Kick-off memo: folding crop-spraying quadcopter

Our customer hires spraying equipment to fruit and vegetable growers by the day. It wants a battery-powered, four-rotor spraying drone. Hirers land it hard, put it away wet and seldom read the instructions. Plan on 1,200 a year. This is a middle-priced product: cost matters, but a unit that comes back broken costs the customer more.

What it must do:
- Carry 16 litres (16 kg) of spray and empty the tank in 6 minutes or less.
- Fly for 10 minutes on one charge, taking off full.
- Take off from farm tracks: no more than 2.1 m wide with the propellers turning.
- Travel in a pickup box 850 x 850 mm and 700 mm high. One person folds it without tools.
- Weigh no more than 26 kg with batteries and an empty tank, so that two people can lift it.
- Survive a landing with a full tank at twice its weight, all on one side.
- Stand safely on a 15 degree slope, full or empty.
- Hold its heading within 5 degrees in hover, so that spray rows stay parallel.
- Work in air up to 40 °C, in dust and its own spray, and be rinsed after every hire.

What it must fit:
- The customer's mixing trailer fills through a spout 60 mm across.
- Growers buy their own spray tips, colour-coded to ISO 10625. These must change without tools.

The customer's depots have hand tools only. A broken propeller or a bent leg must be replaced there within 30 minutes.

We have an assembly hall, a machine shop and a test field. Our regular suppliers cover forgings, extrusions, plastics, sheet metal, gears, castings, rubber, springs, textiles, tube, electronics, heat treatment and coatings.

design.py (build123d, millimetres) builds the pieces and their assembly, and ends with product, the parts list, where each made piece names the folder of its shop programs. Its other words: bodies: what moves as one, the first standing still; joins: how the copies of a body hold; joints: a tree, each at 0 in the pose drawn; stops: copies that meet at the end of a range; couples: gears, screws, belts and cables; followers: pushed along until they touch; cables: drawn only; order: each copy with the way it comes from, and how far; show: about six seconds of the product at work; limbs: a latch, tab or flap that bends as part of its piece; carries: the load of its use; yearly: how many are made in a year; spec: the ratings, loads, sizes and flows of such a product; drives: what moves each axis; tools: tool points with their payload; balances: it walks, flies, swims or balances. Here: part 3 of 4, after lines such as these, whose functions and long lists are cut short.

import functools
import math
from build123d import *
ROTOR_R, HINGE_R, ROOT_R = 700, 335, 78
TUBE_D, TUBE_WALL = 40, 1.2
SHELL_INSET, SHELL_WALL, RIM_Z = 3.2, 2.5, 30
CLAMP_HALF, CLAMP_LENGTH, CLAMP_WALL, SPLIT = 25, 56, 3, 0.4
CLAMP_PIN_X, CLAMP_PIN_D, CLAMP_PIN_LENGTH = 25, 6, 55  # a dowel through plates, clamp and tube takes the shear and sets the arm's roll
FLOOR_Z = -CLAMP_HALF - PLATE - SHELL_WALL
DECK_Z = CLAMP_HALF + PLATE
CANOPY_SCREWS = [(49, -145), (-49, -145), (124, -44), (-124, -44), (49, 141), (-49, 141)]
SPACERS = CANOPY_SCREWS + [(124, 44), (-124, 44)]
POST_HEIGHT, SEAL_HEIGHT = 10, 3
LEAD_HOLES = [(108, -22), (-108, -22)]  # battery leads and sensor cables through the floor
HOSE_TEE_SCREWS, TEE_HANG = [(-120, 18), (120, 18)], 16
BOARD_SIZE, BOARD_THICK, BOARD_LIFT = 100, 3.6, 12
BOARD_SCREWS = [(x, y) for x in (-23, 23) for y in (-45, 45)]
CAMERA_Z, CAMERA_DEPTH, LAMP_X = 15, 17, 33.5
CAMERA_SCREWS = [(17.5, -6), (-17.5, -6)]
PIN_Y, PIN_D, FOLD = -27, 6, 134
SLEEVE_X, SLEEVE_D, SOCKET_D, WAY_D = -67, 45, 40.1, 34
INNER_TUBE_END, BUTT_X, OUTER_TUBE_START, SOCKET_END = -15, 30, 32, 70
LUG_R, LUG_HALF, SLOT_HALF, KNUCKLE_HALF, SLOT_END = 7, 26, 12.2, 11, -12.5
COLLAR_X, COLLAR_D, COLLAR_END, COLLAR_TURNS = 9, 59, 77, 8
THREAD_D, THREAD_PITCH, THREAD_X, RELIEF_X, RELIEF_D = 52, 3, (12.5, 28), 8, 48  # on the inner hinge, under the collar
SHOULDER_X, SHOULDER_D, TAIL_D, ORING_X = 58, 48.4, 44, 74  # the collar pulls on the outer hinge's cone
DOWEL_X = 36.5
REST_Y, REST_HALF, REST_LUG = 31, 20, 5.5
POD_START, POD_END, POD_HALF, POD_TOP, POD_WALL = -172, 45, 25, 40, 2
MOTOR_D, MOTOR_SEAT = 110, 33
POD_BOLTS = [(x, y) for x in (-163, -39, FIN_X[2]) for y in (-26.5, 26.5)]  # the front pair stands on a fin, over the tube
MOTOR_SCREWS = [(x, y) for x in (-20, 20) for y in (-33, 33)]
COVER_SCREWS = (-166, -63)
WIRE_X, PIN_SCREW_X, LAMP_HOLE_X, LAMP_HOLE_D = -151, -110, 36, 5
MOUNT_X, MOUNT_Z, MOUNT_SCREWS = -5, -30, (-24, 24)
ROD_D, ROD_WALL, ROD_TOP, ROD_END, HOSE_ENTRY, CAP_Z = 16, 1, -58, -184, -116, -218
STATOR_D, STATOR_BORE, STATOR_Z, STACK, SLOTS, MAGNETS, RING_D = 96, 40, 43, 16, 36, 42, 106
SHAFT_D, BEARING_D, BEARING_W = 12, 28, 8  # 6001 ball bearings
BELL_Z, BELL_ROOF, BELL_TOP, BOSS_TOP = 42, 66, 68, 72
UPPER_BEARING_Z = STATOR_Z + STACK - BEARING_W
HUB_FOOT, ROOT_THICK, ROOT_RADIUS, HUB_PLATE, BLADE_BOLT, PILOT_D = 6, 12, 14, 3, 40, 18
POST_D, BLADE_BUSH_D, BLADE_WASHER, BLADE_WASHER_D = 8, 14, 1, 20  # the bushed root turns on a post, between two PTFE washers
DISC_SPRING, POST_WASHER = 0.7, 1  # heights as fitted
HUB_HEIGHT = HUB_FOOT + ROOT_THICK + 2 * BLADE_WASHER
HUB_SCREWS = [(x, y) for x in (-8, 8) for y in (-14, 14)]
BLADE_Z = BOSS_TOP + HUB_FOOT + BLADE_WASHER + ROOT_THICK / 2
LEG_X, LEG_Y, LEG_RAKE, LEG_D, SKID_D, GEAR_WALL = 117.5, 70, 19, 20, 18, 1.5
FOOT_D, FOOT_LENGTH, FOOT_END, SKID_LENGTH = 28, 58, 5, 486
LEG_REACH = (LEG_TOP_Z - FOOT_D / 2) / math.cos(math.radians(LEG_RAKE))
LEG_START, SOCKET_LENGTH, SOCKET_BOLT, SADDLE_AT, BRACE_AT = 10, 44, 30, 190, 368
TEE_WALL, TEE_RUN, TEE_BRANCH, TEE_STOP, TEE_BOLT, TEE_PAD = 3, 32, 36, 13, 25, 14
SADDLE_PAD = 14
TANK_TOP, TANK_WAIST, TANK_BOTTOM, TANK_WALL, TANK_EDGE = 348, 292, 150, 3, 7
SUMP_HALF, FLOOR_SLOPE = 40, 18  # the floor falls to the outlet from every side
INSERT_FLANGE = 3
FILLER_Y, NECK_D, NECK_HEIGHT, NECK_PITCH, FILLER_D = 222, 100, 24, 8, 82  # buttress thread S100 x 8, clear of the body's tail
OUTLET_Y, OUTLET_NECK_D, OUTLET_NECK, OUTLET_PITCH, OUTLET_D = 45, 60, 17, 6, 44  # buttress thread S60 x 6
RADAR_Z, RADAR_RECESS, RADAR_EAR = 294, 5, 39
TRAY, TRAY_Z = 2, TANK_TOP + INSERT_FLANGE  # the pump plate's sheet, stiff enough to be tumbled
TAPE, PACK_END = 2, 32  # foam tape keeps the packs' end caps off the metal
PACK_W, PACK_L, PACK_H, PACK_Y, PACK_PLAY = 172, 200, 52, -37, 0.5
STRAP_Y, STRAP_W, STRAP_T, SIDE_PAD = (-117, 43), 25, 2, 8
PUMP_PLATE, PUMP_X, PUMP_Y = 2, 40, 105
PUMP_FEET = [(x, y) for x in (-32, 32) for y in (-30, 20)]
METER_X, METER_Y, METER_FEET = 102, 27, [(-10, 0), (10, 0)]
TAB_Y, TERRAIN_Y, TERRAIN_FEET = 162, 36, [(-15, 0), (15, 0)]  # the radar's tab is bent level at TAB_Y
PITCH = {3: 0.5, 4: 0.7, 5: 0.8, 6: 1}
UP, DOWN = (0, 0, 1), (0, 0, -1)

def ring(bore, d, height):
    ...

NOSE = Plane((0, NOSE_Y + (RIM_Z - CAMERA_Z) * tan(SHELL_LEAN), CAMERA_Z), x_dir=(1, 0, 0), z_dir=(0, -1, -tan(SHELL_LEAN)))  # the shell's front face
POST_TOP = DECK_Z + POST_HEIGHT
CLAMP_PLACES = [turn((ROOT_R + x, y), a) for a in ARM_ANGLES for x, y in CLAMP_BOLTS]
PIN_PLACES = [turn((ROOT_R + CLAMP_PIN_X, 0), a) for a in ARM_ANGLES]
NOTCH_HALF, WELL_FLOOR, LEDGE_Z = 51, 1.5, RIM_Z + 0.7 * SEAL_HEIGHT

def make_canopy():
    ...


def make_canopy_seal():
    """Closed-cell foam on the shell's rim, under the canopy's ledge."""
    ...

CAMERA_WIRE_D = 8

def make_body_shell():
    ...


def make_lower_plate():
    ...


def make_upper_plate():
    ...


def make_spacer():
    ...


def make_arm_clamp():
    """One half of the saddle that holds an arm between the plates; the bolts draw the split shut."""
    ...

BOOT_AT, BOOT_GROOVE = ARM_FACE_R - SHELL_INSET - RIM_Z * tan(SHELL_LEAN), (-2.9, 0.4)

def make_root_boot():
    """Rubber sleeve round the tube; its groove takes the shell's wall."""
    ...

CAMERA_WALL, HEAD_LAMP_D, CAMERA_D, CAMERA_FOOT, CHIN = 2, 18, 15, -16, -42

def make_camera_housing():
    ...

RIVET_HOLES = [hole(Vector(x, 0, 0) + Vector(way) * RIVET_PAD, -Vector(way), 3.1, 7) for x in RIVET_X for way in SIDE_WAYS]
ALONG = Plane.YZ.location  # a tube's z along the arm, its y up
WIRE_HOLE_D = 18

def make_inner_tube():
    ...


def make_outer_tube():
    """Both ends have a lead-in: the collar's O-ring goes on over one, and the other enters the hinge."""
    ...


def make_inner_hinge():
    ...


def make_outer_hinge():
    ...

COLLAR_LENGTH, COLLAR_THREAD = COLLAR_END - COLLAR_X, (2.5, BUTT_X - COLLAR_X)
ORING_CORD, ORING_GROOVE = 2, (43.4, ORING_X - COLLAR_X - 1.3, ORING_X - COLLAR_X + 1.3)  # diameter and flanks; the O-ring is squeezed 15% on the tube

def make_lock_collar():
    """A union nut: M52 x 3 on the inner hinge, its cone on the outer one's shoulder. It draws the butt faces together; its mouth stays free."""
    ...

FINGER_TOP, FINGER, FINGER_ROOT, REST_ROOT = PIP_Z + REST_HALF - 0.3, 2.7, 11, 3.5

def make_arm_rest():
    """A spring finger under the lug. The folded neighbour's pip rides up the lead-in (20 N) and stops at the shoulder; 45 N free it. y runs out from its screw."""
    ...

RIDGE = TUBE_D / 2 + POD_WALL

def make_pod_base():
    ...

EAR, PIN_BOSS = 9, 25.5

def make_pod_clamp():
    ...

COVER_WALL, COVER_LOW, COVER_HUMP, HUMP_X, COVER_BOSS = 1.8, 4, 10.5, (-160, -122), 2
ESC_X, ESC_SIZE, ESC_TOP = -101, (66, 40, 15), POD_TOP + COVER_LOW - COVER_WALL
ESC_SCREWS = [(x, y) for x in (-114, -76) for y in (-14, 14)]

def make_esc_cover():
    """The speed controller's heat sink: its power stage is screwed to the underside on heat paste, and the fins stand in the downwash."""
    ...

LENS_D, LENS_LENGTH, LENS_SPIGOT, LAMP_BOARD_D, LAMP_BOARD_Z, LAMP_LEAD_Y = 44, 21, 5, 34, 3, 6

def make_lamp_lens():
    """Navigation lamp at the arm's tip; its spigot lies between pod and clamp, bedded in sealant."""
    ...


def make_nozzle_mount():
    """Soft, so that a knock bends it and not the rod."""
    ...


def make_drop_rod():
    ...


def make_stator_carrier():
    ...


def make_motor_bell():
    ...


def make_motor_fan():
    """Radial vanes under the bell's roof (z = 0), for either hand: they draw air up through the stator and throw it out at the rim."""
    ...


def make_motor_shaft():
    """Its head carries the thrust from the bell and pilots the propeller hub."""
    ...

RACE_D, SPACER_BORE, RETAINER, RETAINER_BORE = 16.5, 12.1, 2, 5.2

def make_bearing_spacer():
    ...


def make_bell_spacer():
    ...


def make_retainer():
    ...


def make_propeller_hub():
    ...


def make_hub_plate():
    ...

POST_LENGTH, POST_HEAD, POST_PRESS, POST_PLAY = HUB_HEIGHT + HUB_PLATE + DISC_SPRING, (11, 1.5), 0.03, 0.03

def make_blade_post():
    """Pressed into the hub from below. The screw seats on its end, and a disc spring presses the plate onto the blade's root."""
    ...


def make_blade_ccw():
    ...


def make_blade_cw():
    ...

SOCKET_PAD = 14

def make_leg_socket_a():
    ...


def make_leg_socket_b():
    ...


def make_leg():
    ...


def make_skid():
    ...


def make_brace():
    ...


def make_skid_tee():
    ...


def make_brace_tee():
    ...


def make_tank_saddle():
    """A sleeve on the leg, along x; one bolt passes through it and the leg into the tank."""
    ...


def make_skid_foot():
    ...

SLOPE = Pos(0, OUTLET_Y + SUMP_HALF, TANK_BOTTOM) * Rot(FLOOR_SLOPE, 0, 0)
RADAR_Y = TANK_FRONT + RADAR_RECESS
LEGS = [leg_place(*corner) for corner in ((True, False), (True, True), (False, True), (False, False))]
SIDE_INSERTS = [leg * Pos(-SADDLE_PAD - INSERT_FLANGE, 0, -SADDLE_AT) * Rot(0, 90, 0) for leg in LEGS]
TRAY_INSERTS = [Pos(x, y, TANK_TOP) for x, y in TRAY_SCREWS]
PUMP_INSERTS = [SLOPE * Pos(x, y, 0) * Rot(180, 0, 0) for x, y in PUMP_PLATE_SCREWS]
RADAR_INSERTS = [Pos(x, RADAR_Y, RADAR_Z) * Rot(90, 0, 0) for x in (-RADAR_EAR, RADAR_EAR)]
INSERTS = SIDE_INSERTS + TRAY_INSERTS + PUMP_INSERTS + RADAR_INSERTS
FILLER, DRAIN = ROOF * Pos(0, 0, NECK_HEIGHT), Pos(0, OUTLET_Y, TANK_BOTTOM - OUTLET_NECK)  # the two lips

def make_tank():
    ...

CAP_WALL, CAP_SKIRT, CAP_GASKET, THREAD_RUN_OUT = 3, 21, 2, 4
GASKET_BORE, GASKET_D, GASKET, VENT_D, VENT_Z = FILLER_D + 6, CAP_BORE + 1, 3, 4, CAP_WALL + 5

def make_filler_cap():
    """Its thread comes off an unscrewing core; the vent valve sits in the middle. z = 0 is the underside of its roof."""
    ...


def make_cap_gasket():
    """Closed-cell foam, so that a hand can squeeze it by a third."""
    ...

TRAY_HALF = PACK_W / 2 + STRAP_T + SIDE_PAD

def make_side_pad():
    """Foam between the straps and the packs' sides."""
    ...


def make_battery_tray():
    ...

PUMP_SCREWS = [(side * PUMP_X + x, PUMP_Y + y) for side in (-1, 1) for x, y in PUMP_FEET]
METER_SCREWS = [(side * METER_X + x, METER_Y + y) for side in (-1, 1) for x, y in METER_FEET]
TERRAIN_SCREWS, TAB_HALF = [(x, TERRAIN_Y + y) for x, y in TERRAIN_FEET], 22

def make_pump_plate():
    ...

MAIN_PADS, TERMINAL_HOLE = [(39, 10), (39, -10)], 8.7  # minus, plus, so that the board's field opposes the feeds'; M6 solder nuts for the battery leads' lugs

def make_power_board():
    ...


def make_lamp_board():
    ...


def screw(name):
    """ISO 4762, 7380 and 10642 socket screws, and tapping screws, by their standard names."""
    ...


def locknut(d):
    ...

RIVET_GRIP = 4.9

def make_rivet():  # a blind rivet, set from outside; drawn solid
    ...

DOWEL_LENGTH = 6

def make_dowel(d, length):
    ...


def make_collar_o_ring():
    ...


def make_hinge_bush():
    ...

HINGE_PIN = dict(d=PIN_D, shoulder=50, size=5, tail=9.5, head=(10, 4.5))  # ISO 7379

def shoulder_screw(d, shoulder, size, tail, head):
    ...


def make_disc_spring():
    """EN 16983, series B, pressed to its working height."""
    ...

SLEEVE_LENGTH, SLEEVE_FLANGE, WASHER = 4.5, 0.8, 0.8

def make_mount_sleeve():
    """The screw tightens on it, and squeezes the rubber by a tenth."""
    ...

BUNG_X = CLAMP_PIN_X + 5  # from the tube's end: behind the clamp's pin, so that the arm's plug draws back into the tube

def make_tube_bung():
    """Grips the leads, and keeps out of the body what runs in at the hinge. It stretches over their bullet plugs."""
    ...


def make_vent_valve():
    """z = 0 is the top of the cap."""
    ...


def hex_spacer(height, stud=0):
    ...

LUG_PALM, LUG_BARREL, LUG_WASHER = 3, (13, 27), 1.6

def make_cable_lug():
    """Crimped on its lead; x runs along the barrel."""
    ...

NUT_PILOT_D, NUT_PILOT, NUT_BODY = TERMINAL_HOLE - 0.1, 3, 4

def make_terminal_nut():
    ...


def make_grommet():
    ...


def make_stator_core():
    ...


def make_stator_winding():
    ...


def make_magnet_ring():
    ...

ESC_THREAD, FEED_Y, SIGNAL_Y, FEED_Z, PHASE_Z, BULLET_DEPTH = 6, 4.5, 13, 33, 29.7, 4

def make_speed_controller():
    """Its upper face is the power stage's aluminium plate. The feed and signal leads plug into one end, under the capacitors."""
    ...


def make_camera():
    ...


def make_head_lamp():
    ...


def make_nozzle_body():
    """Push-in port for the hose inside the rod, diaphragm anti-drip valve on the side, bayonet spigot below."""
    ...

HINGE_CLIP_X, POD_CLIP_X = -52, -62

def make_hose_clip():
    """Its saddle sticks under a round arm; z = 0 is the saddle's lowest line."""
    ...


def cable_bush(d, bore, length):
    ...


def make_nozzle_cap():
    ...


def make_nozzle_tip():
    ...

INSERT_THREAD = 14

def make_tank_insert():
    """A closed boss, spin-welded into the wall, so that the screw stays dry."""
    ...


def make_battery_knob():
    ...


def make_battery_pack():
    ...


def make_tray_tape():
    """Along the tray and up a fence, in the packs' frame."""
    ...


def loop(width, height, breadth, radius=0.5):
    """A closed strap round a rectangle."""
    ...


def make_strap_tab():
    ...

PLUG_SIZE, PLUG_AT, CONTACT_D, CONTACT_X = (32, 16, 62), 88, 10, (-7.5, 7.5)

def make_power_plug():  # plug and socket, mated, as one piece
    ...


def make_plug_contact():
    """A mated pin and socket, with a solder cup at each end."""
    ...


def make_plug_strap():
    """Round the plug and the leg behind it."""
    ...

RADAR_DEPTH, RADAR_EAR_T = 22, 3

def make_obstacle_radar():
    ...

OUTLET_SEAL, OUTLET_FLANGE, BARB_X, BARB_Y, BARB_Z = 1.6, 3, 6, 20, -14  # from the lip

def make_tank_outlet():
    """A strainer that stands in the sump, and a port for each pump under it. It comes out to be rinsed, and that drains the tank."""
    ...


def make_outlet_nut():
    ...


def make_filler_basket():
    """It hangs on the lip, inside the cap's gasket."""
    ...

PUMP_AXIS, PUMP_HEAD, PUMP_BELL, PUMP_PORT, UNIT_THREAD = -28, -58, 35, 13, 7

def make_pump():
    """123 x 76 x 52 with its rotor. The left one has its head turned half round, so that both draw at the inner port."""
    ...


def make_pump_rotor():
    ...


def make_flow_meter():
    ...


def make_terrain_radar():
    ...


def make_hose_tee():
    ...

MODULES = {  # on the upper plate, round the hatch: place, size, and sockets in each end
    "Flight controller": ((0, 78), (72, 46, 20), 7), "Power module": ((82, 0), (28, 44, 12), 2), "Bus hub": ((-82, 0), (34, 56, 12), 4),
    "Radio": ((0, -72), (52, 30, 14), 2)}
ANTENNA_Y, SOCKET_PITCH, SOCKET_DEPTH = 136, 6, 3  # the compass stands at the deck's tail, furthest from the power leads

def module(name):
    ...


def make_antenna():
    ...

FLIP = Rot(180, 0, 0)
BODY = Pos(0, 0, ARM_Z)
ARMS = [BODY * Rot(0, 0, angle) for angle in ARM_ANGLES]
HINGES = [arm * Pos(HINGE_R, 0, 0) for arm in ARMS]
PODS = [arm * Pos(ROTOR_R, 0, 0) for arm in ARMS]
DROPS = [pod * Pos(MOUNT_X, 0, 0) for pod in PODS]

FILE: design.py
BLADES = [pod * Rot(0, 0, side) * Pos(BLADE_BOLT, 0, BLADE_Z) for pod in PODS for side in (90, -90)]
POSTS = [blade * Pos(0, 0, BOSS_TOP - BLADE_Z) for blade in BLADES]
CAMERA = BODY * NOSE.location
LENSES = [pod * Pos(POD_END, 0, 0) * ALONG for pod in PODS]
SIDES = LEGS[1::2]
SKID_TEES = [leg * Pos(0, 0, -LEG_REACH) * Rot(0, 0, 90) for leg in LEGS]
BRACE_TEES = [leg * Plane((0, 0, -BRACE_AT), x_dir=UP, z_dir=(0, 1 if k % 2 else -1, 0)).location for k, leg in enumerate(LEGS)]
TEE_SCREWS = [place * Pos(0, 0, z) * Rot(-90, 0, 0) for place in SKID_TEES + BRACE_TEES for z in (0, TEE_BOLT)]
SOCKET_SCREWS = [leg * Pos(0, 0, -SOCKET_BOLT) * Rot(90 if k % 2 else -90, 0, 0) for k, leg in enumerate(LEGS)]
SKIDS = [leg * Pos(0, LEG_Y - SKID_LENGTH / 2, -LEG_REACH) * Rot(-90, 0, 0) for leg in SIDES]
RIVETS = [Plane(h["at"], z_dir=-Vector(h["along"])).location for h in RIVET_HOLES]
PUMP_SET = SLOPE * Pos(0, 0, -INSERT_FLANGE - PUMP_PLATE)
PUMPS = [PUMP_SET * Pos(side * PUMP_X, PUMP_Y, 0) for side in (-1, 1)]
METERS = [PUMP_SET * Pos(side * METER_X, METER_Y, 0) for side in (-1, 1)]
TAB = PUMP_SET * Pos(0, TAB_Y, -PUMP_PLATE) * Rot(-FLOOR_SLOPE, 0, 0) * Pos(0, 0, PUMP_PLATE)
BATTERY = Pos(0, PACK_Y, TRAY_Z + TRAY + TAPE)
PLUG = LEGS[1] * Pos(0, -LEG_D / 2 - PLUG_SIZE[1] / 2, -PLUG_AT)
BOARD_Z = BOARD_LIFT - CLAMP_HALF
TERMINALS = [BODY * Pos(x, y, BOARD_Z + BOARD_THICK) for x, y in MAIN_PADS]
HOSE_TEES = [BODY * Pos(x, y, FLOOR_Z - TEE_HANG) for x, y in HOSE_TEE_SCREWS]

SCREWS = {  # those in metal threads are set with thread locker
    "Clamp bolt": "ISO4762 M4x65", "Floor screw": "ISO7380 M3x10", "Deck screw": "ISO7380 M3x8", "Board screw": "ISO7380 M3x8", "Canopy screw": "ISO7380 M3x6",
    "Camera screw": "TAPPING 2.9x9.5", "Rest bolt": "ISO4762 M4x50", "Pod screw": "ISO4762 M4x16", "Pin screw": "ISO7380 M4x8", "Cover screw": "ISO7380 M3x8",
    "Mount screw": "ISO7380 M4x12", "Motor screw": "ISO4762 M4x8", "Retainer screw": "ISO7380 M5x10", "Hub screw": "ISO10642 M4x30", "Socket bolt": "ISO4762 M4x35",
    "Tee screw": "ISO7380 M3x35", "Saddle bolt": "ISO7380 M5x40", "Tank screw": "ISO7380 M5x12", "Unit screw": "ISO7380 M4x8", "Fitting screw": "TAPPING 2.9x13",
    "Controller screw": "ISO7380 M3x6", "Post screw": "ISO7380 M5x8", "Terminal screw": "ISO4762 M6x12"}


def each(frames, piece, *places):
    """A copy at every place in every frame."""
    return [frame * place * piece for frame in frames for place in places or [Pos()]]


def at(points, z, turned_by=Rot()):
    return [Pos(x, y, z) * turned_by for x, y in points]


if __name__ == "__main__":
    bolt = {name: screw(size) for name, size in SCREWS.items()}
    on_axis = lambda xs: [(x, 0) for x in xs]
    assembly = Compound(children=[
        BODY * make_body_shell(),  # Body shell-1
        BODY * make_canopy(),  # Canopy-1
        BODY * Pos(0, 0, RIM_Z) * make_canopy_seal(),  # Canopy seal-1
        BODY * Pos(0, 0, -DECK_Z) * make_lower_plate(),  # Lower plate-1
        BODY * Pos(0, 0, CLAMP_HALF) * make_upper_plate(),  # Upper plate-1
        *each([BODY], make_spacer(), *at(SPACERS, -CLAMP_HALF)),  # Spacer
        *each([BODY], bolt["Floor screw"], *at(SPACERS + BOARD_SCREWS, FLOOR_Z, FLIP)),  # Floor screw
        *each([BODY], hex_spacer(POST_HEIGHT, 8), *at(CANOPY_SCREWS, DECK_Z)),  # Canopy post
        *each([BODY], bolt["Canopy screw"], *at(CANOPY_SCREWS, POST_TOP + WELL_FLOOR)),  # Canopy screw
        *each([BODY], bolt["Deck screw"], *at(SPACERS[len(CANOPY_SCREWS):], DECK_Z)),  # Deck screw
        *each([BODY], hex_spacer(BOARD_LIFT), *at(BOARD_SCREWS, -CLAMP_HALF)),  # Board spacer
        BODY * Pos(0, 0, BOARD_Z) * make_power_board(),  # Power board-1
        *each([BODY], bolt["Board screw"], *at(BOARD_SCREWS, BOARD_Z + BOARD_THICK)),  # Board screw
        *each(TERMINALS, make_terminal_nut(), Pos(0, 0, -BOARD_THICK) * FLIP),  # Terminal nut
        *each(TERMINALS, make_cable_lug()),  # Cable lug
        *each(TERMINALS, ring(6.4, 12, LUG_WASHER), Pos(0, 0, LUG_PALM)),  # Terminal washer
        *each(TERMINALS, bolt["Terminal screw"], Pos(0, 0, LUG_PALM + LUG_WASHER)),  # Terminal screw
        *each([BODY], make_grommet(), *at(LEAD_HOLES, FLOOR_Z)),  # Grommet
        BODY * Pos(*MODULES["Flight controller"][0], DECK_Z) * module("Flight controller"),  # Flight controller-1
        BODY * Pos(*MODULES["Power module"][0], DECK_Z) * module("Power module"),  # Power module-1
        BODY * Pos(*MODULES["Bus hub"][0], DECK_Z) * module("Bus hub"),  # Bus hub-1
        BODY * Pos(*MODULES["Radio"][0], DECK_Z) * module("Radio"),  # Radio-1
        BODY * Pos(0, ANTENNA_Y, DECK_Z) * make_antenna(),  # Antenna-1
        CAMERA * make_camera_housing(),  # Camera housing-1
        CAMERA * Pos(0, 0, CAMERA_DEPTH - CAMERA_WALL) * make_camera(),  # Camera-1
        *each([CAMERA], make_head_lamp(), *at(on_axis((-LAMP_X, LAMP_X)), CAMERA_DEPTH - CAMERA_WALL)),  # Head lamp
        *each([CAMERA], bolt["Camera screw"], *at(CAMERA_SCREWS, -SHELL_WALL, FLIP)),  # Camera screw
        CAMERA * cable_bush(CAMERA_WIRE_D + 0.4, 6.4, 4),  # Nose bush-1
        *each(ARMS, make_arm_clamp(), Pos(ROOT_R, 0, 0) * FLIP, Pos(ROOT_R, 0, 0)),  # Arm clamp
        *each([BODY], ring(4.3, 9, WASHER), *at(CLAMP_PLACES, DECK_Z)),  # Clamp washer
        *each([BODY], bolt["Clamp bolt"], *at(CLAMP_PLACES, DECK_Z + WASHER)),  # Clamp bolt
        *each([BODY], make_dowel(CLAMP_PIN_D, CLAMP_PIN_LENGTH), *at(PIN_PLACES, -DECK_Z)),  # Clamp pin
        *each(ARMS, make_root_boot(), Pos(BOOT_AT, 0, 0) * ALONG),  # Root boot
        *each(ARMS, make_inner_tube(), Pos(ROOT_R, 0, 0) * ALONG),  # Inner tube
        *each(ARMS, make_tube_bung(), Pos(ROOT_R + BUNG_X, 0, 0) * ALONG),  # Tube bung
        *each(HINGES, make_inner_hinge()),  # Inner hinge
        *each(HINGES, make_rivet(), *RIVETS),  # Rivet
        *each(HINGES, make_arm_rest(), Pos(0, REST_Y, -REST_HALF)),  # Arm rest
        *each(HINGES, bolt["Rest bolt"], Pos(0, REST_Y, REST_HALF)),  # Rest bolt
        *each(HINGES, locknut(4), Pos(0, REST_Y, -REST_HALF - REST_ROOT) * FLIP),  # Rest nut
        *each(HINGES, shoulder_screw(**HINGE_PIN), Pos(0, PIN_Y, LUG_HALF)),  # Hinge pin
        *each(HINGES, locknut(5), Pos(0, PIN_Y, -LUG_HALF) * FLIP),  # Hinge nut
        *each(HINGES, make_outer_hinge()),  # Outer hinge
        *each(HINGES, make_hinge_bush(), Pos(0, PIN_Y, KNUCKLE_HALF), Pos(0, PIN_Y, -KNUCKLE_HALF) * FLIP),  # Hinge bush
        *each(HINGES, make_dowel(3, DOWEL_LENGTH), *[side * Pos(DOWEL_X, 0, SHOULDER_D / 2 - 0.2 - DOWEL_LENGTH) for side in (Rot(), FLIP)]),  # Dowel

        *each(HINGES, make_collar_o_ring(), Pos(ORING_X, 0, 0) * ALONG),  # Collar O-ring
        *each(HINGES, make_lock_collar(), Pos(COLLAR_X, 0, 0) * ALONG),  # Lock collar
        *each(HINGES, make_outer_tube(), Pos(OUTER_TUBE_START, 0, 0) * ALONG),  # Outer tube
        *each(PODS, make_pod_base()),  # Pod base
        *each(PODS, make_pod_clamp()),  # Pod clamp
        *each(PODS, bolt["Pod screw"], *at(POD_BOLTS, -EAR, FLIP)),  # Pod screw
        *each(PODS, bolt["Pin screw"], Pos(PIN_SCREW_X, 0, -PIN_BOSS) * FLIP),  # Pin screw
        *each(PODS, cable_bush(WIRE_HOLE_D + 0.5, 16, 7), Pos(WIRE_X, 0, RIDGE)),  # Lead bush
        *each(PODS, cable_bush(LAMP_HOLE_D + 0.5, 3.5, 3), Pos(LAMP_HOLE_X, 0, RIDGE)),  # Lamp bush
        *each(PODS, make_speed_controller()),  # Speed controller
        *each(PODS, bolt["Controller screw"], *at(ESC_SCREWS, POD_TOP + COVER_LOW)),  # Controller screw
        *each(PODS, make_esc_cover(), Pos(0, 0, POD_TOP)),  # Controller cover
        *each(PODS, bolt["Cover screw"], *at(on_axis(COVER_SCREWS), POD_TOP + COVER_BOSS)),  # Cover screw
        *each(LENSES, make_lamp_lens()),  # Lamp lens
        *each(LENSES, make_lamp_board(), Pos(0, 0, LAMP_BOARD_Z)),  # Lamp board
        *each(HINGES, make_hose_clip(), Pos(HINGE_CLIP_X, 0, -SLEEVE_D / 2)),  # Hose clip
        *each(PODS, make_hose_clip(), Pos(POD_CLIP_X, 0, -SLEEVE_D / 2)),  # Hose clip
        *each(DROPS, make_nozzle_mount(), Pos(0, 0, MOUNT_Z)),  # Nozzle mount
        *each(DROPS, make_mount_sleeve(), *at(on_axis(MOUNT_SCREWS), MOUNT_Z, FLIP)),  # Mount sleeve
        *each(DROPS, bolt["Mount screw"], *at(on_axis(MOUNT_SCREWS), MOUNT_Z - SLEEVE_LENGTH - SLEEVE_FLANGE, FLIP)),  # Mount screw
        *each(DROPS, make_drop_rod(), Pos(0, 0, ROD_END)),  # Drop rod
        *each(DROPS, make_nozzle_body()),  # Nozzle body
        *each(DROPS, make_nozzle_cap()),  # Nozzle cap
        *each(DROPS, make_nozzle_tip()),  # Nozzle tip
        *each(PODS, make_stator_carrier()),  # Stator carrier
        *each(PODS, bolt["Motor screw"], *at(MOTOR_SCREWS, MOTOR_SEAT - 3, FLIP)),  # Motor screw
        *each(PODS, make_stator_core()),  # Stator core
        *each(PODS, make_stator_winding()),  # Stator winding
        *each(PODS, ring(17.7, BEARING_D, BEARING_W), Pos(0, 0, MOTOR_SEAT), Pos(0, 0, UPPER_BEARING_Z)),  # Bearing outer ring
        *each(PODS, ring(SHAFT_D, 17.1, BEARING_W), Pos(0, 0, MOTOR_SEAT), Pos(0, 0, UPPER_BEARING_Z)),  # Bearing inner ring
        *each(PODS, make_bearing_spacer(), Pos(0, 0, MOTOR_SEAT + BEARING_W)),  # Bearing spacer
        *each(PODS, make_bell_spacer(), Pos(0, 0, STATOR_Z + STACK)),  # Bell spacer
        *each(PODS, make_motor_shaft()),  # Motor shaft
        *each(PODS, make_motor_bell()),  # Motor bell
        *each(PODS, make_motor_fan(), Pos(0, 0, BELL_ROOF)),  # Motor fan
        *each(PODS, make_magnet_ring()),  # Magnet ring
        *each(PODS, make_retainer(), Pos(0, 0, MOTOR_SEAT - RETAINER)),  # Retainer
        *each(PODS, bolt["Retainer screw"], Pos(0, 0, MOTOR_SEAT - RETAINER) * FLIP),  # Retainer screw
        *each(PODS, make_propeller_hub(), Pos(0, 0, BOSS_TOP)),  # Propeller hub
        *each(PODS, make_hub_plate(), Pos(0, 0, BOSS_TOP + HUB_HEIGHT)),  # Hub plate
        *each(PODS, bolt["Hub screw"], *at(HUB_SCREWS, BOSS_TOP + HUB_HEIGHT + HUB_PLATE)),  # Hub screw
        *each(POSTS, make_blade_post()),  # Blade post
        *each(POSTS, ring(POST_D + 0.2, BLADE_WASHER_D, BLADE_WASHER), Pos(0, 0, HUB_FOOT), Pos(0, 0, HUB_HEIGHT - BLADE_WASHER)),  # Blade washer
        *each(POSTS, make_disc_spring(), Pos(0, 0, HUB_HEIGHT + HUB_PLATE)),  # Disc spring
        *each(POSTS, ring(5.3, 10, POST_WASHER), Pos(0, 0, POST_LENGTH)),  # Post washer
        *each(POSTS, bolt["Post screw"], Pos(0, 0, POST_LENGTH + POST_WASHER)),  # Post screw
        *each(BLADES, ring(POST_D + 0.01, BLADE_BUSH_D, ROOT_THICK), Pos(0, 0, -ROOT_THICK / 2)),  # Blade bush
        *each(BLADES[0:2] + BLADES[4:6], make_blade_ccw()),  # Blade CCW
        *each(BLADES[2:4] + BLADES[6:8], make_blade_cw()),  # Blade CW
        *each(LEGS[1::2], make_leg_socket_a()),  # Leg socket A
        *each(LEGS[0::2], make_leg_socket_b()),  # Leg socket B
        *each(SOCKET_SCREWS, bolt["Socket bolt"], Pos(0, 0, SOCKET_PAD)),  # Socket bolt
        *each(SOCKET_SCREWS, locknut(4), FLIP * Pos(0, 0, SOCKET_PAD)),  # Socket nut
        *each(LEGS, make_leg(), Pos(0, 0, TEE_STOP - LEG_REACH)),  # Leg
        *each(SKID_TEES, make_skid_tee()),  # Skid tee
        *each(BRACE_TEES, make_brace_tee()),  # Brace tee
        *each(TEE_SCREWS, bolt["Tee screw"], Pos(0, 0, TEE_PAD)),  # Tee screw
        *each(TEE_SCREWS, locknut(3), FLIP * Pos(0, 0, TEE_PAD)),  # Tee nut
        *each(SIDES, make_brace(), Pos(0, TEE_STOP, -BRACE_AT) * Rot(-90, 0, 0)),  # Brace
        *each(SKIDS, make_skid()),  # Skid
        *each(SKIDS, make_skid_foot(), Pos(), Pos(0, 0, SKID_LENGTH) * FLIP),  # Skid foot
        *each(LEGS, make_tank_saddle(), Plane((0, 0, -SADDLE_AT), x_dir=UP, z_dir=(0, 1, 0)).location),  # Tank saddle
        *each(SIDE_INSERTS, bolt["Saddle bolt"], Pos(0, 0, INSERT_FLANGE + 2 * SADDLE_PAD)),  # Saddle bolt
        make_tank(),  # Tank-1
        *each(INSERTS, make_tank_insert()),  # Tank insert
        FILLER * make_filler_basket(),  # Filler basket-1
        FILLER * Pos(0, 0, CAP_GASKET) * make_filler_cap(),  # Filler cap-1
        FILLER * Pos(0, 0, CAP_GASKET - GASKET) * make_cap_gasket(),  # Cap gasket-1
        FILLER * Pos(0, 0, CAP_GASKET + VENT_Z) * make_vent_valve(),  # Vent valve-1
        DRAIN * make_tank_outlet(),  # Tank outlet-1
        DRAIN * Pos(0, 0, -OUTLET_SEAL) * ring(OUTLET_D - 4, OUTLET_NECK_D - 6, 2),  # Outlet gasket-1
        DRAIN * make_outlet_nut(),  # Outlet nut-1
        Pos(0, 0, TRAY_Z) * make_battery_tray(),  # Battery tray-1
        *each([BATTERY], make_tray_tape(), *at(on_axis(((PACK_END - PACK_W) / 2, (PACK_W - PACK_END) / 2)), 0)),  # Tray tape
        TRAY_INSERTS[0] * Pos(0, 0, INSERT_FLANGE + TRAY) * make_battery_knob(),  # Battery knob-1
        *each(TRAY_INSERTS[1:], bolt["Tank screw"], Pos(0, 0, INSERT_FLANGE + TRAY)),  # Tank screw
        *each(PUMP_INSERTS, bolt["Tank screw"], Pos(0, 0, INSERT_FLANGE + PUMP_PLATE)),  # Tank screw
        *each(RADAR_INSERTS, bolt["Tank screw"], Pos(0, 0, INSERT_FLANGE + RADAR_EAR_T)),  # Tank screw
        Pos(0, RADAR_Y, RADAR_Z) * Rot(90, 0, 0) * make_obstacle_radar(),  # Obstacle radar-1
        PUMP_SET * make_pump_plate(),  # Pump plate-1
        *each(PUMPS, make_pump()),  # Pump
        *each(PUMPS, make_pump_rotor(), Pos(0, PUMP_BELL, PUMP_AXIS) * Rot(-90, 0, 0)),  # Pump rotor
        *each(METERS, make_flow_meter()),  # Flow meter
        TAB * Pos(0, TERRAIN_Y, 0) * make_terrain_radar(),  # Terrain radar-1
        *each([PUMP_SET], bolt["Unit screw"], *at(PUMP_SCREWS + METER_SCREWS, PUMP_PLATE)),  # Unit screw
        *each([TAB], bolt["Unit screw"], *at(TERRAIN_SCREWS, PUMP_PLATE)),  # Unit screw
        *each(HOSE_TEES, make_hose_tee()),  # Hose tee
        *each([BODY], bolt["Fitting screw"], *at(HOSE_TEE_SCREWS, -CLAMP_HALF)),  # Fitting screw
        *each([BATTERY], make_battery_pack(), Pos(), Pos(0, 0, PACK_H)),  # Battery pack
        BATTERY * Pos(0, 0, PACK_H) * loop(PACK_W, PACK_L, STRAP_W),  # Girth strap-1
        BATTERY * Pos(PACK_W / 2 - 12, -PACK_L / 2 - STRAP_T, PACK_H + 9) * Rot(90, 0, 0) * make_strap_tab(),  # Strap tab-1
        *each([BATTERY], make_side_pad(), Pos(TRAY_HALF - SIDE_PAD, 0, 0) * ALONG, Pos(-TRAY_HALF, 0, 0) * ALONG),  # Side pad
        *each([Pos(0, y, TRAY_Z + (TRAY + TAPE) / 2 + PACK_H) for y in STRAP_Y], loop(2 * TRAY_HALF, 2 * PACK_H + TRAY + TAPE, STRAP_W, 0.1), Rot(90, 0, 0)),  # Battery strap
        PLUG * make_power_plug(),  # Power plug-1
        *each([PLUG], make_plug_contact(), *at(on_axis(CONTACT_X), 0)),  # Plug contact
        PLUG * Pos(0, 0, -20) * make_plug_strap(),  # Plug strap-1
    ])


# ---------------------------------------------------------------- the product
def made(folder, material, finish, **more):
    return {"folder": folder, "material": material, "finish": finish, **more}


def bought(name, finish, material, grams, **more):
    return {"bought": name, "finish": finish, "material": material, "grams": grams, **more}


def thread(male, d, start, end, pitch=None):
    return {"male": male, "d": d, "pitch": pitch or PITCH[d], "from": list(start), "to": list(end)}


def pin_thread(shoulder, size, tail, **_):
    return [thread(True, size, (0, 0, -shoulder), (0, 0, -shoulder - tail))]


def tapped_in(places):
    return [thread(False, 4, (x, y, 0), (x, y, -UNIT_THREAD)) for x, y in places]


BLACK, ANODISED, COATED, RUBBER = "black plastic", "black anodised", "#202022 paint", "black rubber"
CASTING, BAR, SHEET, NYLON = "aluminium A380", "aluminium 6061-T6", "aluminium 5052-H32", "PA6-GF30"
STATOR = "wound stator 96 x 16 of a brushless motor, 36 slots, 100 rpm/V, 44.4 V, 80 A peak"
NOZZLE = "flat fan nozzle 110-02, 0.8 L/min, with push-in port, anti-drip valve and bayonet cap"
CONNECTOR = "anti-spark connector pair with 10 mm contacts for 4 AWG, 200 A, 400 A for 30 s"
PUMP = "diaphragm pump with brushless motor 44.4 V 60 W, 5 L/min, 0.35 MPa, IP67, with controller"

PIECES = {
    "Body shell": made("body_shell", "ASA", "#262628 plastic"),
    "Canopy": made("canopy", "ASA", "white plastic"),
    "Canopy seal": made("canopy_seal", "foam", RUBBER),
    "Lower plate": made("lower_plate", BAR, ANODISED),
    "Upper plate": made("upper_plate", BAR, ANODISED),
    "Spacer": made("spacer", BAR, ANODISED),
    "Power board": made("power_board", "FR4", "green plastic"),
    "Camera housing": made("camera_housing", "ASA", "#2e2e30 plastic"),
    "Arm clamp": made("arm_clamp", CASTING, "aluminium"),
    "Root boot": made("root_boot", "rubber EPDM", RUBBER),
    "Inner tube": made("inner_tube", BAR, ANODISED),
    "Outer tube": made("outer_tube", BAR, ANODISED),
    "Inner hinge": made("inner_hinge", CASTING, COATED, threads=[thread(True, THREAD_D, (THREAD_X[0], 0, 0), (THREAD_X[1], 0, 0), THREAD_PITCH)]),
    "Outer hinge": made("outer_hinge", CASTING, COATED),
    "Lock collar": made("lock_collar", BAR, ANODISED, threads=[thread(False, THREAD_D, (0, 0, COLLAR_THREAD[0]), (0, 0, COLLAR_THREAD[1]), THREAD_PITCH)]),
    "Arm rest": made("arm_rest", "acetal (POM)", BLACK),
    "Pod base": made("pod_base", CASTING, COATED),
    "Pod clamp": made("pod_clamp", CASTING, COATED),
    "Controller cover": made("esc_cover", CASTING, COATED),
    "Lamp lens": made("lamp_lens", "PC", "clear"),
    "Lamp board": made("lamp_board", "FR4", "white plastic"),
    "Nozzle mount": made("nozzle_mount", "rubber EPDM", RUBBER),
    "Drop rod": made("drop_rod", BAR, ANODISED),
    "Stator carrier": made("stator_carrier", BAR, ANODISED),
    "Motor bell": made("motor_bell", BAR, ANODISED),
    "Motor fan": made("motor_fan", NYLON, BLACK),
    "Motor shaft": made("motor_shaft", "stainless steel 420", "stainless steel"),
    "Bearing spacer": made("bearing_spacer", "stainless steel 303", "stainless steel"),
    "Bell spacer": made("bell_spacer", "stainless steel 303", "stainless steel"),
    "Retainer": made("retainer", "stainless steel 303", "stainless steel"),
    "Propeller hub": made("propeller_hub", "aluminium 7075-T6", ANODISED),
    "Hub plate": made("hub_plate", "aluminium 7075-T6", ANODISED),
    "Blade post": made("blade_post", "stainless steel 420", "stainless steel"),
    "Blade CCW": made("blade_ccw", NYLON, "#38383a plastic"),
    "Blade CW": made("blade_cw", NYLON, "#38383a plastic"),
    "Leg socket A": made("leg_socket_a", CASTING, COATED),
    "Leg socket B": made("leg_socket_b", CASTING, COATED),
    "Leg": made("leg", "aluminium 7075-T6", ANODISED),
    "Brace": made("brace", BAR, ANODISED),
    "Skid": made("skid", BAR, ANODISED),
    "Skid tee": made("skid_tee", NYLON, BLACK),
    "Brace tee": made("brace_tee", NYLON, BLACK),
    "Tank saddle": made("tank_saddle", NYLON, BLACK),
    "Skid foot": made("skid_foot", "rubber EPDM", RUBBER),
    "Tank": made("tank", "HDPE", "#d2d2d2 plastic", threads=[
        thread(True, NECK_D, (0, FILLER_Y, TANK_TOP + THREAD_RUN_OUT), (0, FILLER_Y, TANK_TOP + NECK_HEIGHT - 2), NECK_PITCH),
        thread(True, OUTLET_NECK_D, (0, OUTLET_Y, TANK_BOTTOM - THREAD_RUN_OUT), (0, OUTLET_Y, TANK_BOTTOM - OUTLET_NECK + 2), OUTLET_PITCH)]),
    "Filler cap": made("filler_cap", "PP", BLACK, threads=[thread(False, NECK_D, (0, 0, 1 - CAP_SKIRT), (0, 0, -GASKET), NECK_PITCH)]),
    "Cap gasket": made("cap_gasket", "foam", RUBBER),
    "Battery tray": made("battery_tray", SHEET, ANODISED),
    "Side pad": made("side_pad", "foam", RUBBER),
    "Pump plate": made("pump_plate", SHEET, ANODISED),
    **{name: {"bought": size, "finish": "stainless steel"} for name, size in SCREWS.items()},
    **{name: {"bought": SCREWS[name], "finish": "blackened steel"} for name in ("Hub screw", "Post screw", "Controller screw")},
    **{name: {"bought": f"ISO10511 M{d}", "finish": "stainless steel"} for name, d in (("Rest nut", 4), ("Hinge nut", 5), ("Socket nut", 4), ("Tee nut", 3))},
    "Rivet": {"bought": f"RIVET 3x{RIVET_GRIP}", "finish": "aluminium"},
    "Dowel": {"bought": f"ISO2338 3x{DOWEL_LENGTH}"},
    "Clamp pin": {"bought": f"ISO2338 {CLAMP_PIN_D}x{CLAMP_PIN_LENGTH}", "finish": "stainless steel"},
    "Collar O-ring": {"bought": f"ORING {TUBE_D}x{ORING_CORD}"},
    "Bearing outer ring": {"bought": "BEARING 6001"},  # 6001-2RS; its seals and balls are left out
    "Bearing inner ring": {"bought": "BEARING 6001"},
    "Clamp washer": {"bought": "ISO7089 M4", "finish": "stainless steel"},
    "Post washer": {"bought": "ISO7089 M5", "finish": "blackened steel"},
    "Blade washer": bought("PTFE thrust washer 8.2 x 20 x 1", BLACK, "PTFE", 0.6),
    "Blade bush": bought("sintered bronze bush 8 x 14 x 12", "brass", "phosphor bronze", 8.3),
    "Disc spring": bought("disc spring 16 x 8.2 x 0.6, FREE 1.05, 410 N at 0.7", "blackened steel", "stainless steel 301", 0.7, flexible=True),
    "Hinge bush": bought("flanged plain bush 6 x 8 x 8, steel-backed PTFE", "steel", "mild steel S235", 1.6),
    "Hinge pin": bought("shoulder screw 6 x 50, M5, hardened and ground, class 12.9, zinc flake", "zinc steel", "steel 42CrMo4", 15, threads=pin_thread(**HINGE_PIN)),
    "Mount sleeve": bought("flanged spacer sleeve 4.2 x 6 x 4.5", "stainless steel", "stainless steel 303", 0.9),
    "Tube bung": bought("membrane grommet for a 37.6 mm bore, pierced for three leads", RUBBER, "rubber EPDM", 5),
    "Nose bush": bought("cable bush for an 8 mm hole", RUBBER, "rubber", 0.2),
    "Vent valve": bought("duckbill and umbrella vent and relief valve for a 4 mm hole", RUBBER, "rubber FKM", 0.3),
    "Canopy post": bought("hexagon spacer M3 x 10, male and female", "brass", "brass C360", 2, threads=[
        thread(True, 3, (0, 0, 0), (0, 0, -8)), thread(False, 3, (0, 0, POST_HEIGHT), (0, 0, 2))]),
    "Board spacer": bought("hexagon spacer M3 x 12, female", "brass", "brass C360", 1.9, threads=[thread(False, 3, (0, 0, 0), (0, 0, BOARD_LIFT))]),
    "Cable lug": bought("tinned crimp lug for 4 AWG (25 mm2) and M6", "zinc steel", "copper", 9),
    "Terminal nut": bought("tinned solder nut M6 with an 8.6 mm pilot", "zinc steel", "mild steel S235", 2.8, threads=[
        thread(False, 6, (0, 0, -NUT_PILOT), (0, 0, NUT_BODY))]),
    "Terminal washer": {"bought": "ISO7089 M6", "finish": "stainless steel"},
    "Grommet": bought("cable grommet for a 28 mm hole", RUBBER, "rubber", 3),
    "Flight controller": bought("flight controller with gyroscopes, barometer and two pulse inputs, 5 V 3 W", "#3a3c40 paint", BAR, 90),
    "Power module": bought("power module with voltage sensing, 60 V in, 5 V 3 A out", BLACK, "ABS", 40),
    "Bus hub": bought("CAN bus hub with a resettable fuse in each 12 V outlet", BLACK, "ABS", 35),
    "Radio": bought("radio and video receiver 12 V 4 W", BLACK, "ABS", 70),
    "Antenna": bought("satellite receiver with compass, 5 V 0.5 W", BLACK, "ABS", 45),
    "Camera": bought("camera module 12 V 1 W", "#08080a plastic", "ABS", 15),
    "Head lamp": bought("LED lamp 12 V 1 W with lens", "#e8e8c8 plastic", "PC", 6),
    "Speed controller": bought("potted brushless speed controller 60 V 80 A, 120 A for 10 s, on an aluminium plate, with 12 V lamp output", "#1e5a32 plastic", "FR4", 110,
                               threads=[thread(False, 3, (x, y, ESC_TOP), (x, y, ESC_TOP - ESC_THREAD)) for x, y in ESC_SCREWS]),
    "Stator core": bought(STATOR, "steel", "electrical steel M270-35A", 310),
    "Stator winding": bought(STATOR, "copper", "copper", 190),
    "Magnet ring": bought("magnet ring 106 x 16, 42 poles, rotor of a brushless motor", "steel", "mild steel S235", 155),
    "Hose clip": bought("self-adhesive clip for 6 mm hose", BLACK, "PA6", 0.5),
    "Lead bush": bought("cable bush for an 18 mm hole", RUBBER, "rubber", 0.7),
    "Lamp bush": bought("cable bush for a 5 mm hole", RUBBER, "rubber", 0.1),
    "Nozzle body": bought(NOZZLE, BLACK, NYLON, 28),
    "Nozzle cap": bought(NOZZLE, "#dcd028 plastic", "acetal (POM)", 5),
    "Nozzle tip": bought(NOZZLE, "#dcd028 plastic", "acetal (POM)", 1),
    "Tank insert": bought("blind spin-weld boss with stainless M5 insert", "#d2d2d2 plastic", "HDPE", 4, threads=[
        thread(False, 5, (0, 0, INSERT_FLANGE), (0, 0, INSERT_FLANGE - INSERT_THREAD))]),
    "Battery knob": bought("star knob screw M5 x 12", BLACK, "PA6", 6, threads=[thread(True, 5, (0, 0, 0), (0, 0, -12))]),
    "Tank outlet": bought("suction strainer, 50 mesh (0.3 mm) stainless gauze, with flange and two push-in ports", BLACK, "PP", 20),
    "Outlet gasket": bought("flat gasket 40 x 54 x 2", RUBBER, "rubber FKM", 4),
    "Outlet nut": bought("union nut S60 x 6", BLACK, "PP", 18, threads=[thread(False, OUTLET_NECK_D, (0, 0, OUTLET_NECK - THREAD_RUN_OUT), (0, 0, 0), OUTLET_PITCH)]),
    "Filler basket": bought("filler basket for an 82 mm opening, 30 mesh", "white plastic", "PP", 16),
    "Obstacle radar": bought("obstacle radar 24 GHz, 12 V 2 W", "#161618 plastic", "PC", 110),
    "Terrain radar": bought("terrain radar 24 GHz, 12 V 1.5 W", BLACK, "PC", 60, threads=tapped_in(TERRAIN_FEET)),
    "Flow meter": bought("turbine flow meter 0.3 to 6 L/min, 5 V, pulse output", BLACK, "acetal (POM)", 30, threads=tapped_in(METER_FEET)),
    "Pump": bought(PUMP, BLACK, "PA6-GF30", 300, threads=tapped_in(PUMP_FEET)),
    "Pump rotor": bought(PUMP, ANODISED, BAR, 88),
    "Hose tee": bought("push-in tee for 6 mm hose, with a screw boss", BLACK, "acetal (POM)", 6),
    "Battery pack": bought("lithium polymer battery 22.2 V 22 Ah with protection board and thermistor, both leads at one corner", "#8e9092 plastic", "PVC", 3050),
    "Tray tape": bought("self-adhesive foam tape 32 x 2", RUBBER, "foam", 2),
    "Girth strap": bought("hook-and-loop strap 25 mm", "#505052 plastic", "fabric", 22),
    "Strap tab": bought("hook-and-loop strap 25 mm", "#242426 plastic", "fabric", 2),
    "Battery strap": bought("hook-and-loop battery strap 25 mm", "#242426 plastic", "fabric", 20),
    "Power plug": bought(CONNECTOR, BLACK, "PA6", 26),
    "Plug contact": bought(CONNECTOR, "brass", "brass C360", 28),
    "Plug strap": bought("hook-and-loop cable tie 20 mm", "#2c2c2e plastic", "fabric", 4),
}
CORNERS = ("front left", "front right", "rear right", "rear left")
SPIN = (1, -1, 1, -1)
BACK, FRONT = (0, 1, 0), (0, -1, 0)


def copies(name, first, last=None):
    return [f"{name}-{n}" for n in range(first, (last or first) + 1)]


def of(k, name, count=1):
    """The copies of a piece that belong to corner k."""
    return copies(name, k * count + 1, (k + 1) * count)


def one(k, name):
    return f"{name}-{k + 1}"


def blades(k):
    return of(k // 2, "Blade CCW" if SPIN[k] > 0 else "Blade CW", 2)


def point(frame, *xyz):
    return [round(v, 3) for v in (frame * Pos(*xyz)).position]


def way(frame, *xyz):
    return [round(v, 6) for v in (frame * Pos(*xyz)).position - frame.position]


ON_ARM = {"Outer hinge": 1, "Hinge bush": 2, "Dowel": 2, "Outer tube": 1, "Pod base": 1, "Pod clamp": 1, "Pod screw": 6, "Pin screw": 1, "Speed controller": 1,
          "Controller screw": 4, "Controller cover": 1, "Cover screw": 2, "Lamp lens": 1, "Lamp board": 1, "Nozzle mount": 1, "Mount screw": 2, "Mount sleeve": 2,
          "Drop rod": 1, "Nozzle body": 1, "Lead bush": 1, "Lamp bush": 1, "Nozzle cap": 1, "Nozzle tip": 1, "Stator carrier": 1, "Motor screw": 4, "Stator core": 1,
          "Stator winding": 1, "Bearing outer ring": 2}
ON_ROTOR = {"Bearing inner ring": 2, "Bearing spacer": 1, "Bell spacer": 1, "Motor shaft": 1, "Motor bell": 1, "Motor fan": 1, "Magnet ring": 1, "Retainer": 1,
            "Retainer screw": 1, "Propeller hub": 1, "Hub plate": 1, "Hub screw": 4, "Blade post": 2, "Blade washer": 4, "Disc spring": 2, "Post washer": 2, "Post screw": 2}
UNLOCKED = 360 * COLLAR_TURNS
COLLAR_TRAVEL = ROTOR_R + POD_START - HINGE_R - COLLAR_END  # off its thread, the collar slides on along the tube as far as the pod
bodies, joints, stops, couples, drives, limbs, followers = {"frame": ["Body shell-1"]}, [], [], [], [], [], []
joins = [["Canopy seal-1", "Body shell-1", "glue"], ["Cap gasket-1", "Filler cap-1", "press"],
         ["Plug strap-1", "Power plug-1", "tie"], ["Plug strap-1", "Leg-2", "tie"], ["Strap tab-1", "Girth strap-1", "sew"],
         ["Nose bush-1", "Body shell-1", "press"], ["Vent valve-1", "Filler cap-1", "press"]]
joins += [[f"{name}-1", "Upper plate-1", "glue"] for name in (*MODULES, "Antenna")]  # on foam tape that peels off
joins += [[unit, "Camera housing-1", "glue"] for unit in ("Camera-1", "Head lamp-1", "Head lamp-2")]
joins += [[nut, "Power board-1", "solder"] for nut in copies("Terminal nut", 1, 2)]  # reflowed with the board's parts
joins += [[insert, "Tank-1", "weld"] for insert in copies("Tank insert", 1, len(INSERTS))]
joins += [[tape, "Battery tray-1", "glue"] for tape in copies("Tray tape", 1, 2)]
joins += [["Girth strap-1", pack, "tie"] for pack in copies("Battery pack", 1, 2)]
joins += [[strap, held, "tie"] for strap in copies("Battery strap", 1, 2) for held in ("Battery tray-1", "Side pad-1", "Side pad-2")]  # and over the packs

for k, corner in enumerate(CORNERS):
    arm, collar, rotor = f"{corner} arm", f"{corner} collar", f"{corner} rotor"
    bodies[arm] = [copy for name, count in ON_ARM.items() for copy in of(k, name, count)] + of(k + 4, "Hose clip")
    bodies[collar] = of(k, "Lock collar") + of(k, "Collar O-ring")
    bodies[rotor] = [copy for name, count in ON_ROTOR.items() for copy in of(k, name, count)]
    rest, lug = one((k - 1) % 4, "Arm rest"), HINGES[k - 1] * Pos(0, REST_Y, -REST_HALF)
    joints += [  # the collar holds the arm open; folded, the next arm's rest holds it. Only the first is named
        {"name": f"{corner} fold", "type": "hinge", "on": "frame", "moves": arm, "at": point(HINGES[k], 0, PIN_Y, 0), "axis": UP, "range": [-FOLD, 0],
         "after": {f"{collar}.turn": UNLOCKED, f"{corner} blade 1": 90, f"{corner} blade 2": -90}, "holds_by": [one(k, "Lock collar"), one(k, "Inner hinge")]},
        {"name": collar, "type": "turn-slide", "on": arm, "moves": collar, "at": point(HINGES[k], COLLAR_X, 0, 0), "axis": way(ARMS[k], 1, 0, 0),
         "range": {"turn": [0, UNLOCKED], "slide": [0, COLLAR_TRAVEL]}},
        {"name": rotor, "type": "hinge", "on": arm, "moves": rotor, "at": point(PODS[k], 0, 0, STATOR_Z), "axis": UP}]
    stops += [{"joint": f"{corner} fold", "at": 0, "between": [one(k, "Outer hinge"), one(k, "Inner hinge")]},
              {"joint": f"{corner} fold", "at": -FOLD, "between": [one(k, "Pod clamp"), f"{corner} catch"]},
              {"joint": f"{collar}.slide", "at": 0, "between": [one(k, "Lock collar"), one(k, "Outer hinge")]},
              {"joint": f"{collar}.slide", "at": COLLAR_TRAVEL, "between": [one(k, "Lock collar"), one(k, "Pod base")]}]
    couples.append({"follows": f"{collar}.slide", "drive": f"{collar}.turn", "ratio": THREAD_PITCH / 360, "between": [one(k, "Lock collar"), one(k, "Inner hinge")]})
    limbs.append({"name": f"{corner} catch", "of": rest, "box": [[-10, FINGER_ROOT, -12], [15, 54, 0]], "at": point(lug, 0, FINGER_ROOT, FINGER_TOP - FINGER / 2),
                  "axis": way(lug, -1, 0, 0), "range": [0, 7]})
    followers.append({"joint": f"{corner} catch", "between": [f"{corner} catch", one(k, "Pod clamp")], "toward": -1})
    drives.append({"joint": rotor, "by": [one(k, "Stator core"), one(k, "Magnet ring")], "rated": 4, "peak": 7.5, "speed": 24000})  # 0.095 N m/A at 42 and 80 A
    for n, blade in enumerate(blades(k)):
        name = f"{corner} blade {n + 1}"
        bodies[name] = [blade, one(2 * k + n, "Blade bush")]
        joins += [[one(2 * k + n, "Blade bush"), blade, "press"], [one(2 * k + n, "Blade post"), one(k, "Propeller hub"), "press"]]
        joints.append({"name": name, "type": "hinge", "on": rotor, "moves": name, "at": point(BLADES[2 * k + n], 0, 0, 0), "axis": UP, "range": [-90, 90],
                       "holds_by": [of(2 * k + n, "Blade washer", 2)[1], blade]})
        stops += [{"joint": name, "at": end, "between": [blade, one(k, "Propeller hub")]} for end in (-90, 90)]
    joins += [[part, one(k, "Outer hinge"), "press"] for part in of(k, "Hinge bush", 2) + of(k, "Dowel", 2)]
    joins += [[one(k, "Clamp pin"), half, "press"] for half in of(k, "Arm clamp", 2)]
    joins += [[race, one(k, "Stator carrier"), "press"] for race in of(k, "Bearing outer ring", 2)]
    joins += [[one(k, a), one(k, b), how] for a, b, how in (  # glue is silicone at the lens, thread locker at the screw, else epoxy
        ("Inner hinge", "Inner tube", "glue"), ("Outer hinge", "Outer tube", "glue"), ("Pod base", "Outer tube", "clamp"), ("Pod clamp", "Outer tube", "clamp"),
        ("Pod base", "Lamp lens", "glue"), ("Motor fan", "Motor bell", "glue"), ("Lead bush", "Outer tube", "press"), ("Lamp bush", "Pod base", "press"),
        ("Lamp board", "Lamp lens", "glue"), ("Drop rod", "Nozzle mount", "press"),
        ("Nozzle body", "Drop rod", "glue"), ("Stator core", "Stator carrier", "glue"), ("Motor shaft", "Motor bell", "press"),
        ("Magnet ring", "Motor bell", "glue"), ("Tube bung", "Inner tube", "press"), ("Retainer screw", "Motor shaft", "glue"))]
    joins += [[one(k, "Hose clip"), one(k, "Inner hinge"), "glue"], [one(k + 4, "Hose clip"), one(k, "Pod clamp"), "glue"]]
    joins.append([one(k, "Skid foot"), one(k // 2, "Skid"), "press"])

for k, side in enumerate(("left", "right")):
    bodies[f"{side} pump"] = of(k, "Pump rotor")
    joints.append({"name": f"{side} pump", "type": "hinge", "on": "frame", "moves": f"{side} pump", "at": point(PUMPS[k], 0, PUMP_BELL, PUMP_AXIS),
                   "axis": way(PUMPS[k], *BACK)})
    drives.append({"joint": f"{side} pump", "by": [one(k, "Pump"), one(k, "Pump rotor")], "rated": 0.13, "peak": 0.25, "speed": 21000})
bodies["filler cap"] = ["Filler cap-1", "Cap gasket-1", "Vent valve-1"]
joints.append({"name": "filler cap", "type": "screw", "on": "frame", "moves": "filler cap", "at": point(FILLER, 0, 0, 0), "axis": UP, "pitch": NECK_PITCH,
               "range": [0, 900], "comes_out": True})


# ---- Order of assembly
def put(names, come_from=None, travel=40, **how):
    return {"put": [names] if isinstance(names, str) else names, **({"from": list(come_from), "travel": travel} if come_from else {}), **how}


def group(name, *steps):
    return {"group": name, "steps": list(steps)}


def singly(names, frames, local=UP, travel=40):
    """One step a copy, each along its own axis."""
    return [put(name, way(frame, *local), travel) for name, frame in zip(names, frames)]


def arm_steps(k):
    out, inward, name = way(ARMS[k], 1, 0, 0), way(ARMS[k], -1, 0, 0), CORNERS[k]
    outer, inner = of(k, "Bearing outer ring", 2), of(k, "Bearing inner ring", 2)
    return [
        group(f"{name} bell", put(of(k, "Motor bell")), put(of(k, "Motor fan"), DOWN), put(of(k, "Magnet ring"), DOWN), put(of(k, "Motor shaft"), UP, 50), put(of(k, "Bell spacer"), DOWN)),
        group(f"{name} motor", put(of(k, "Stator carrier")), put([outer[1], inner[1]], UP), put(of(k, "Bearing spacer"), DOWN), put([outer[0], inner[0]], DOWN),
              put(of(k, "Stator core") + of(k, "Stator winding"), UP), put(f"@{name} bell", UP, 50), put(of(k, "Retainer"), DOWN), put(of(k, "Retainer screw"), DOWN)),
        group(f"{name} controller", put(of(k, "Speed controller")), put(of(k, "Controller cover"), UP), put(of(k, "Controller screw", 4), UP)),
        group(f"{name} lamp", put(of(k, "Lamp lens")), put(of(k, "Lamp board"), inward)),
        group(f"{name} drop", put(of(k, "Drop rod")), put(of(k, "Nozzle mount"), UP, 60),
              put(of(k, "Nozzle body") + of(k, "Nozzle cap") + of(k, "Nozzle tip"), DOWN), put(of(k, "Mount sleeve", 2), DOWN, 12)),
        group(f"{name} outer arm", put(of(k, "Outer hinge")), put(of(k, "Outer tube"), out, 60),
              *[put(part, side, 20) for kind in ("Hinge bush", "Dowel") for part, side in zip(of(k, kind, 2), (UP, DOWN))]),
        group(f"{name} collar", put(of(k, "Lock collar")), put(of(k, "Collar O-ring"), out, 15)),
        group(f"{name} arm", put(of(k, "Inner tube")), put(of(k, "Inner hinge"), out, 70), *singly(of(k, "Rivet", 6), [HINGES[k] * r for r in RIVETS], travel=20),
              put(of(k, "Tube bung"), inward, BUNG_X + 15), put(of(k, "Rest bolt"), UP, 60), put(of(k, "Arm rest"), DOWN), put(of(k, "Rest nut"), DOWN),
              put(f"@{name} outer arm", out, 50), put(of(k, "Hinge pin"), UP, 70), put(of(k, "Hinge nut"), DOWN), put(f"@{name} collar", out, 400),
              put(of(k, "Pod base"), UP), put(f"@{name} lamp", out), put(of(k, "Pod clamp"), DOWN), put(of(k, "Pod screw", 6) + of(k, "Pin screw"), DOWN),
              put(of(k, "Lead bush") + of(k, "Lamp bush"), UP), put(f"@{name} motor", UP), put(of(k, "Motor screw", 4), DOWN, 60),
              put(f"@{name} controller", UP), put(of(k, "Cover screw", 2), UP))]


def propeller_steps(k):
    """Built and balanced on the bench: the posts locate every layer."""
    washers, name = of(k, "Blade washer", 4), CORNERS[k]
    return [*[group(f"{name} bushed blade {n + 1}", put(blade), put(one(2 * k + n, "Blade bush"), UP, 20)) for n, blade in enumerate(blades(k))],
            group(f"{name} propeller", put(of(k, "Propeller hub")), put(of(k, "Blade post", 2), DOWN), put(washers[0::2], UP),
                  *[put(f"@{name} bushed blade {n}", UP) for n in (1, 2)], put(washers[1::2], UP), put(of(k, "Hub plate"), UP),
                  *[put(of(k, part, 2), UP, 20) for part in ("Disc spring", "Post washer", "Post screw")])]


def finish_arm_steps(k):
    return [put(f"@{CORNERS[k]} drop", DOWN), put(of(k, "Mount screw", 2), DOWN), put(of(k, "Hose clip") + of(k + 4, "Hose clip"), DOWN),
            put(f"@{CORNERS[k]} propeller", UP), put(of(k, "Hub screw", 4), UP)]


def side_steps(side):
    """Side 0 is the right one. The two legs, their brace and their skid make one frame."""
    legs, frame = [2 * side + 1, (2 * side + 2) % 4], SIDES[side]
    up, down = way(frame, *UP), way(frame, *DOWN)
    ends = [way(frame, *FRONT), way(frame, *BACK)]
    tees = [n for k in legs for n in (2 * k, 2 * k + 1, 2 * k + 8, 2 * k + 9)]
    screw_way = lambda n: way(TEE_SCREWS[n], *UP)
    return group(("right side", "left side")[side], put(of(side, "Brace")), *[put(of(k, "Brace tee"), end) for k, end in zip(legs, ends)],
                 put([one(k, "Leg") for k in legs], up, 150), put([one(k, "Tank saddle") for k in legs], up, 220), put([one(k, "Skid tee") for k in legs], down),
                 put(of(side, "Skid"), ends[0], 400), *[put(foot, end, 70) for foot, end in zip(of(side, "Skid foot", 2), ends)],
                 *[put(one(n, "Tee screw"), screw_way(n)) for n in tees], *[put(one(n, "Tee nut"), [-v for v in screw_way(n)], 20) for n in tees])


OFF_SLOPE, SET_SCREWS = way(SLOPE, *DOWN), len(PUMP_SCREWS + METER_SCREWS)
order = [
    group("camera", put("Camera housing-1"), put(["Camera-1", "Head lamp-1", "Head lamp-2"], way(CAMERA, *DOWN))),
    *[step for k in range(4) for step in arm_steps(k) + propeller_steps(k)], side_steps(0), side_steps(1),
    group("pump set", put("Pump plate-1"), *[put(of(k, "Pump") + of(k, "Pump rotor"), OFF_SLOPE) for k in (0, 1)], put(copies("Flow meter", 1, 2), OFF_SLOPE),
          put(copies("Unit screw", 1, SET_SCREWS), way(SLOPE, *UP)), put("Terrain radar-1", BACK), put(copies("Unit screw", SET_SCREWS + 1, SET_SCREWS + 2), UP)),
    group("board", put("Power board-1"), put(copies("Terminal nut", 1, 2), DOWN, 15)),
    group("cap", put("Filler cap-1"), put("Cap gasket-1", DOWN), put("Vent valve-1", UP, 20)),
    group("tank", put("Tank-1"), *singly(copies("Tank insert", 1, len(INSERTS)), INSERTS, travel=25), put("@pump set", OFF_SLOPE),
          put(copies("Tank screw", 4, 6), OFF_SLOPE, 70), put("Outlet gasket-1", DOWN), put("Tank outlet-1", DOWN, 70), put("Outlet nut-1", DOWN),
          put("Obstacle radar-1", FRONT), put(copies("Tank screw", 7, 8), FRONT), put("Battery tray-1", UP), put(copies("Tray tape", 1, 2), UP),
          put(copies("Tank screw", 1, 3), UP), put("Filler basket-1", UP, 70), put("@cap", UP)),
    group("battery", put("Battery pack-1"), put("Battery pack-2", UP), put(["Girth strap-1", "Strap tab-1"], in_place="wound")),
    put("Body shell-1"), put("Lower plate-1", UP, 70), put("Nose bush-1", way(CAMERA, *UP), 15), put("@camera", way(CAMERA, *UP)),
    put(copies("Camera screw", 1, 2), way(CAMERA, *DOWN), 20), put(copies("Hose tee", 1, 2), DOWN), put(copies("Fitting screw", 1, 2), UP, 70),
    put(copies("Grommet", 1, 2), DOWN, 20), put(copies("Spacer", 1, len(SPACERS)) + copies("Board spacer", 1, 4), UP, 70),
    put(copies("Floor screw", 1, len(SPACERS) + 4), DOWN), *singly(copies("Root boot", 1, 4), ARMS, (1, 0, 0), 25), put(copies("Arm clamp", 1, 8)[0::2], UP, 70),
    *[put(f"@{corner} arm", way(ARMS[k], 1, 0, 0), 90) for k, corner in enumerate(CORNERS)], put(copies("Arm clamp", 1, 8)[1::2], UP), put("Upper plate-1", UP),
    put(copies("Clamp pin", 1, 4), UP, 70),
    put(copies("Canopy post", 1, len(CANOPY_SCREWS)) + copies("Deck screw", 1, 2), UP), put(copies("Leg socket A", 1, 2) + copies("Leg socket B", 1, 2), DOWN),
    put(copies("Clamp washer", 1, len(CLAMP_PLACES)), UP, 20), put(copies("Clamp bolt", 1, len(CLAMP_PLACES)), UP, 80),
    put([f"{name}-1" for name in (*MODULES, "Antenna")], UP), put("@board", UP, 80), put(copies("Board screw", 1, 4), UP, 80),
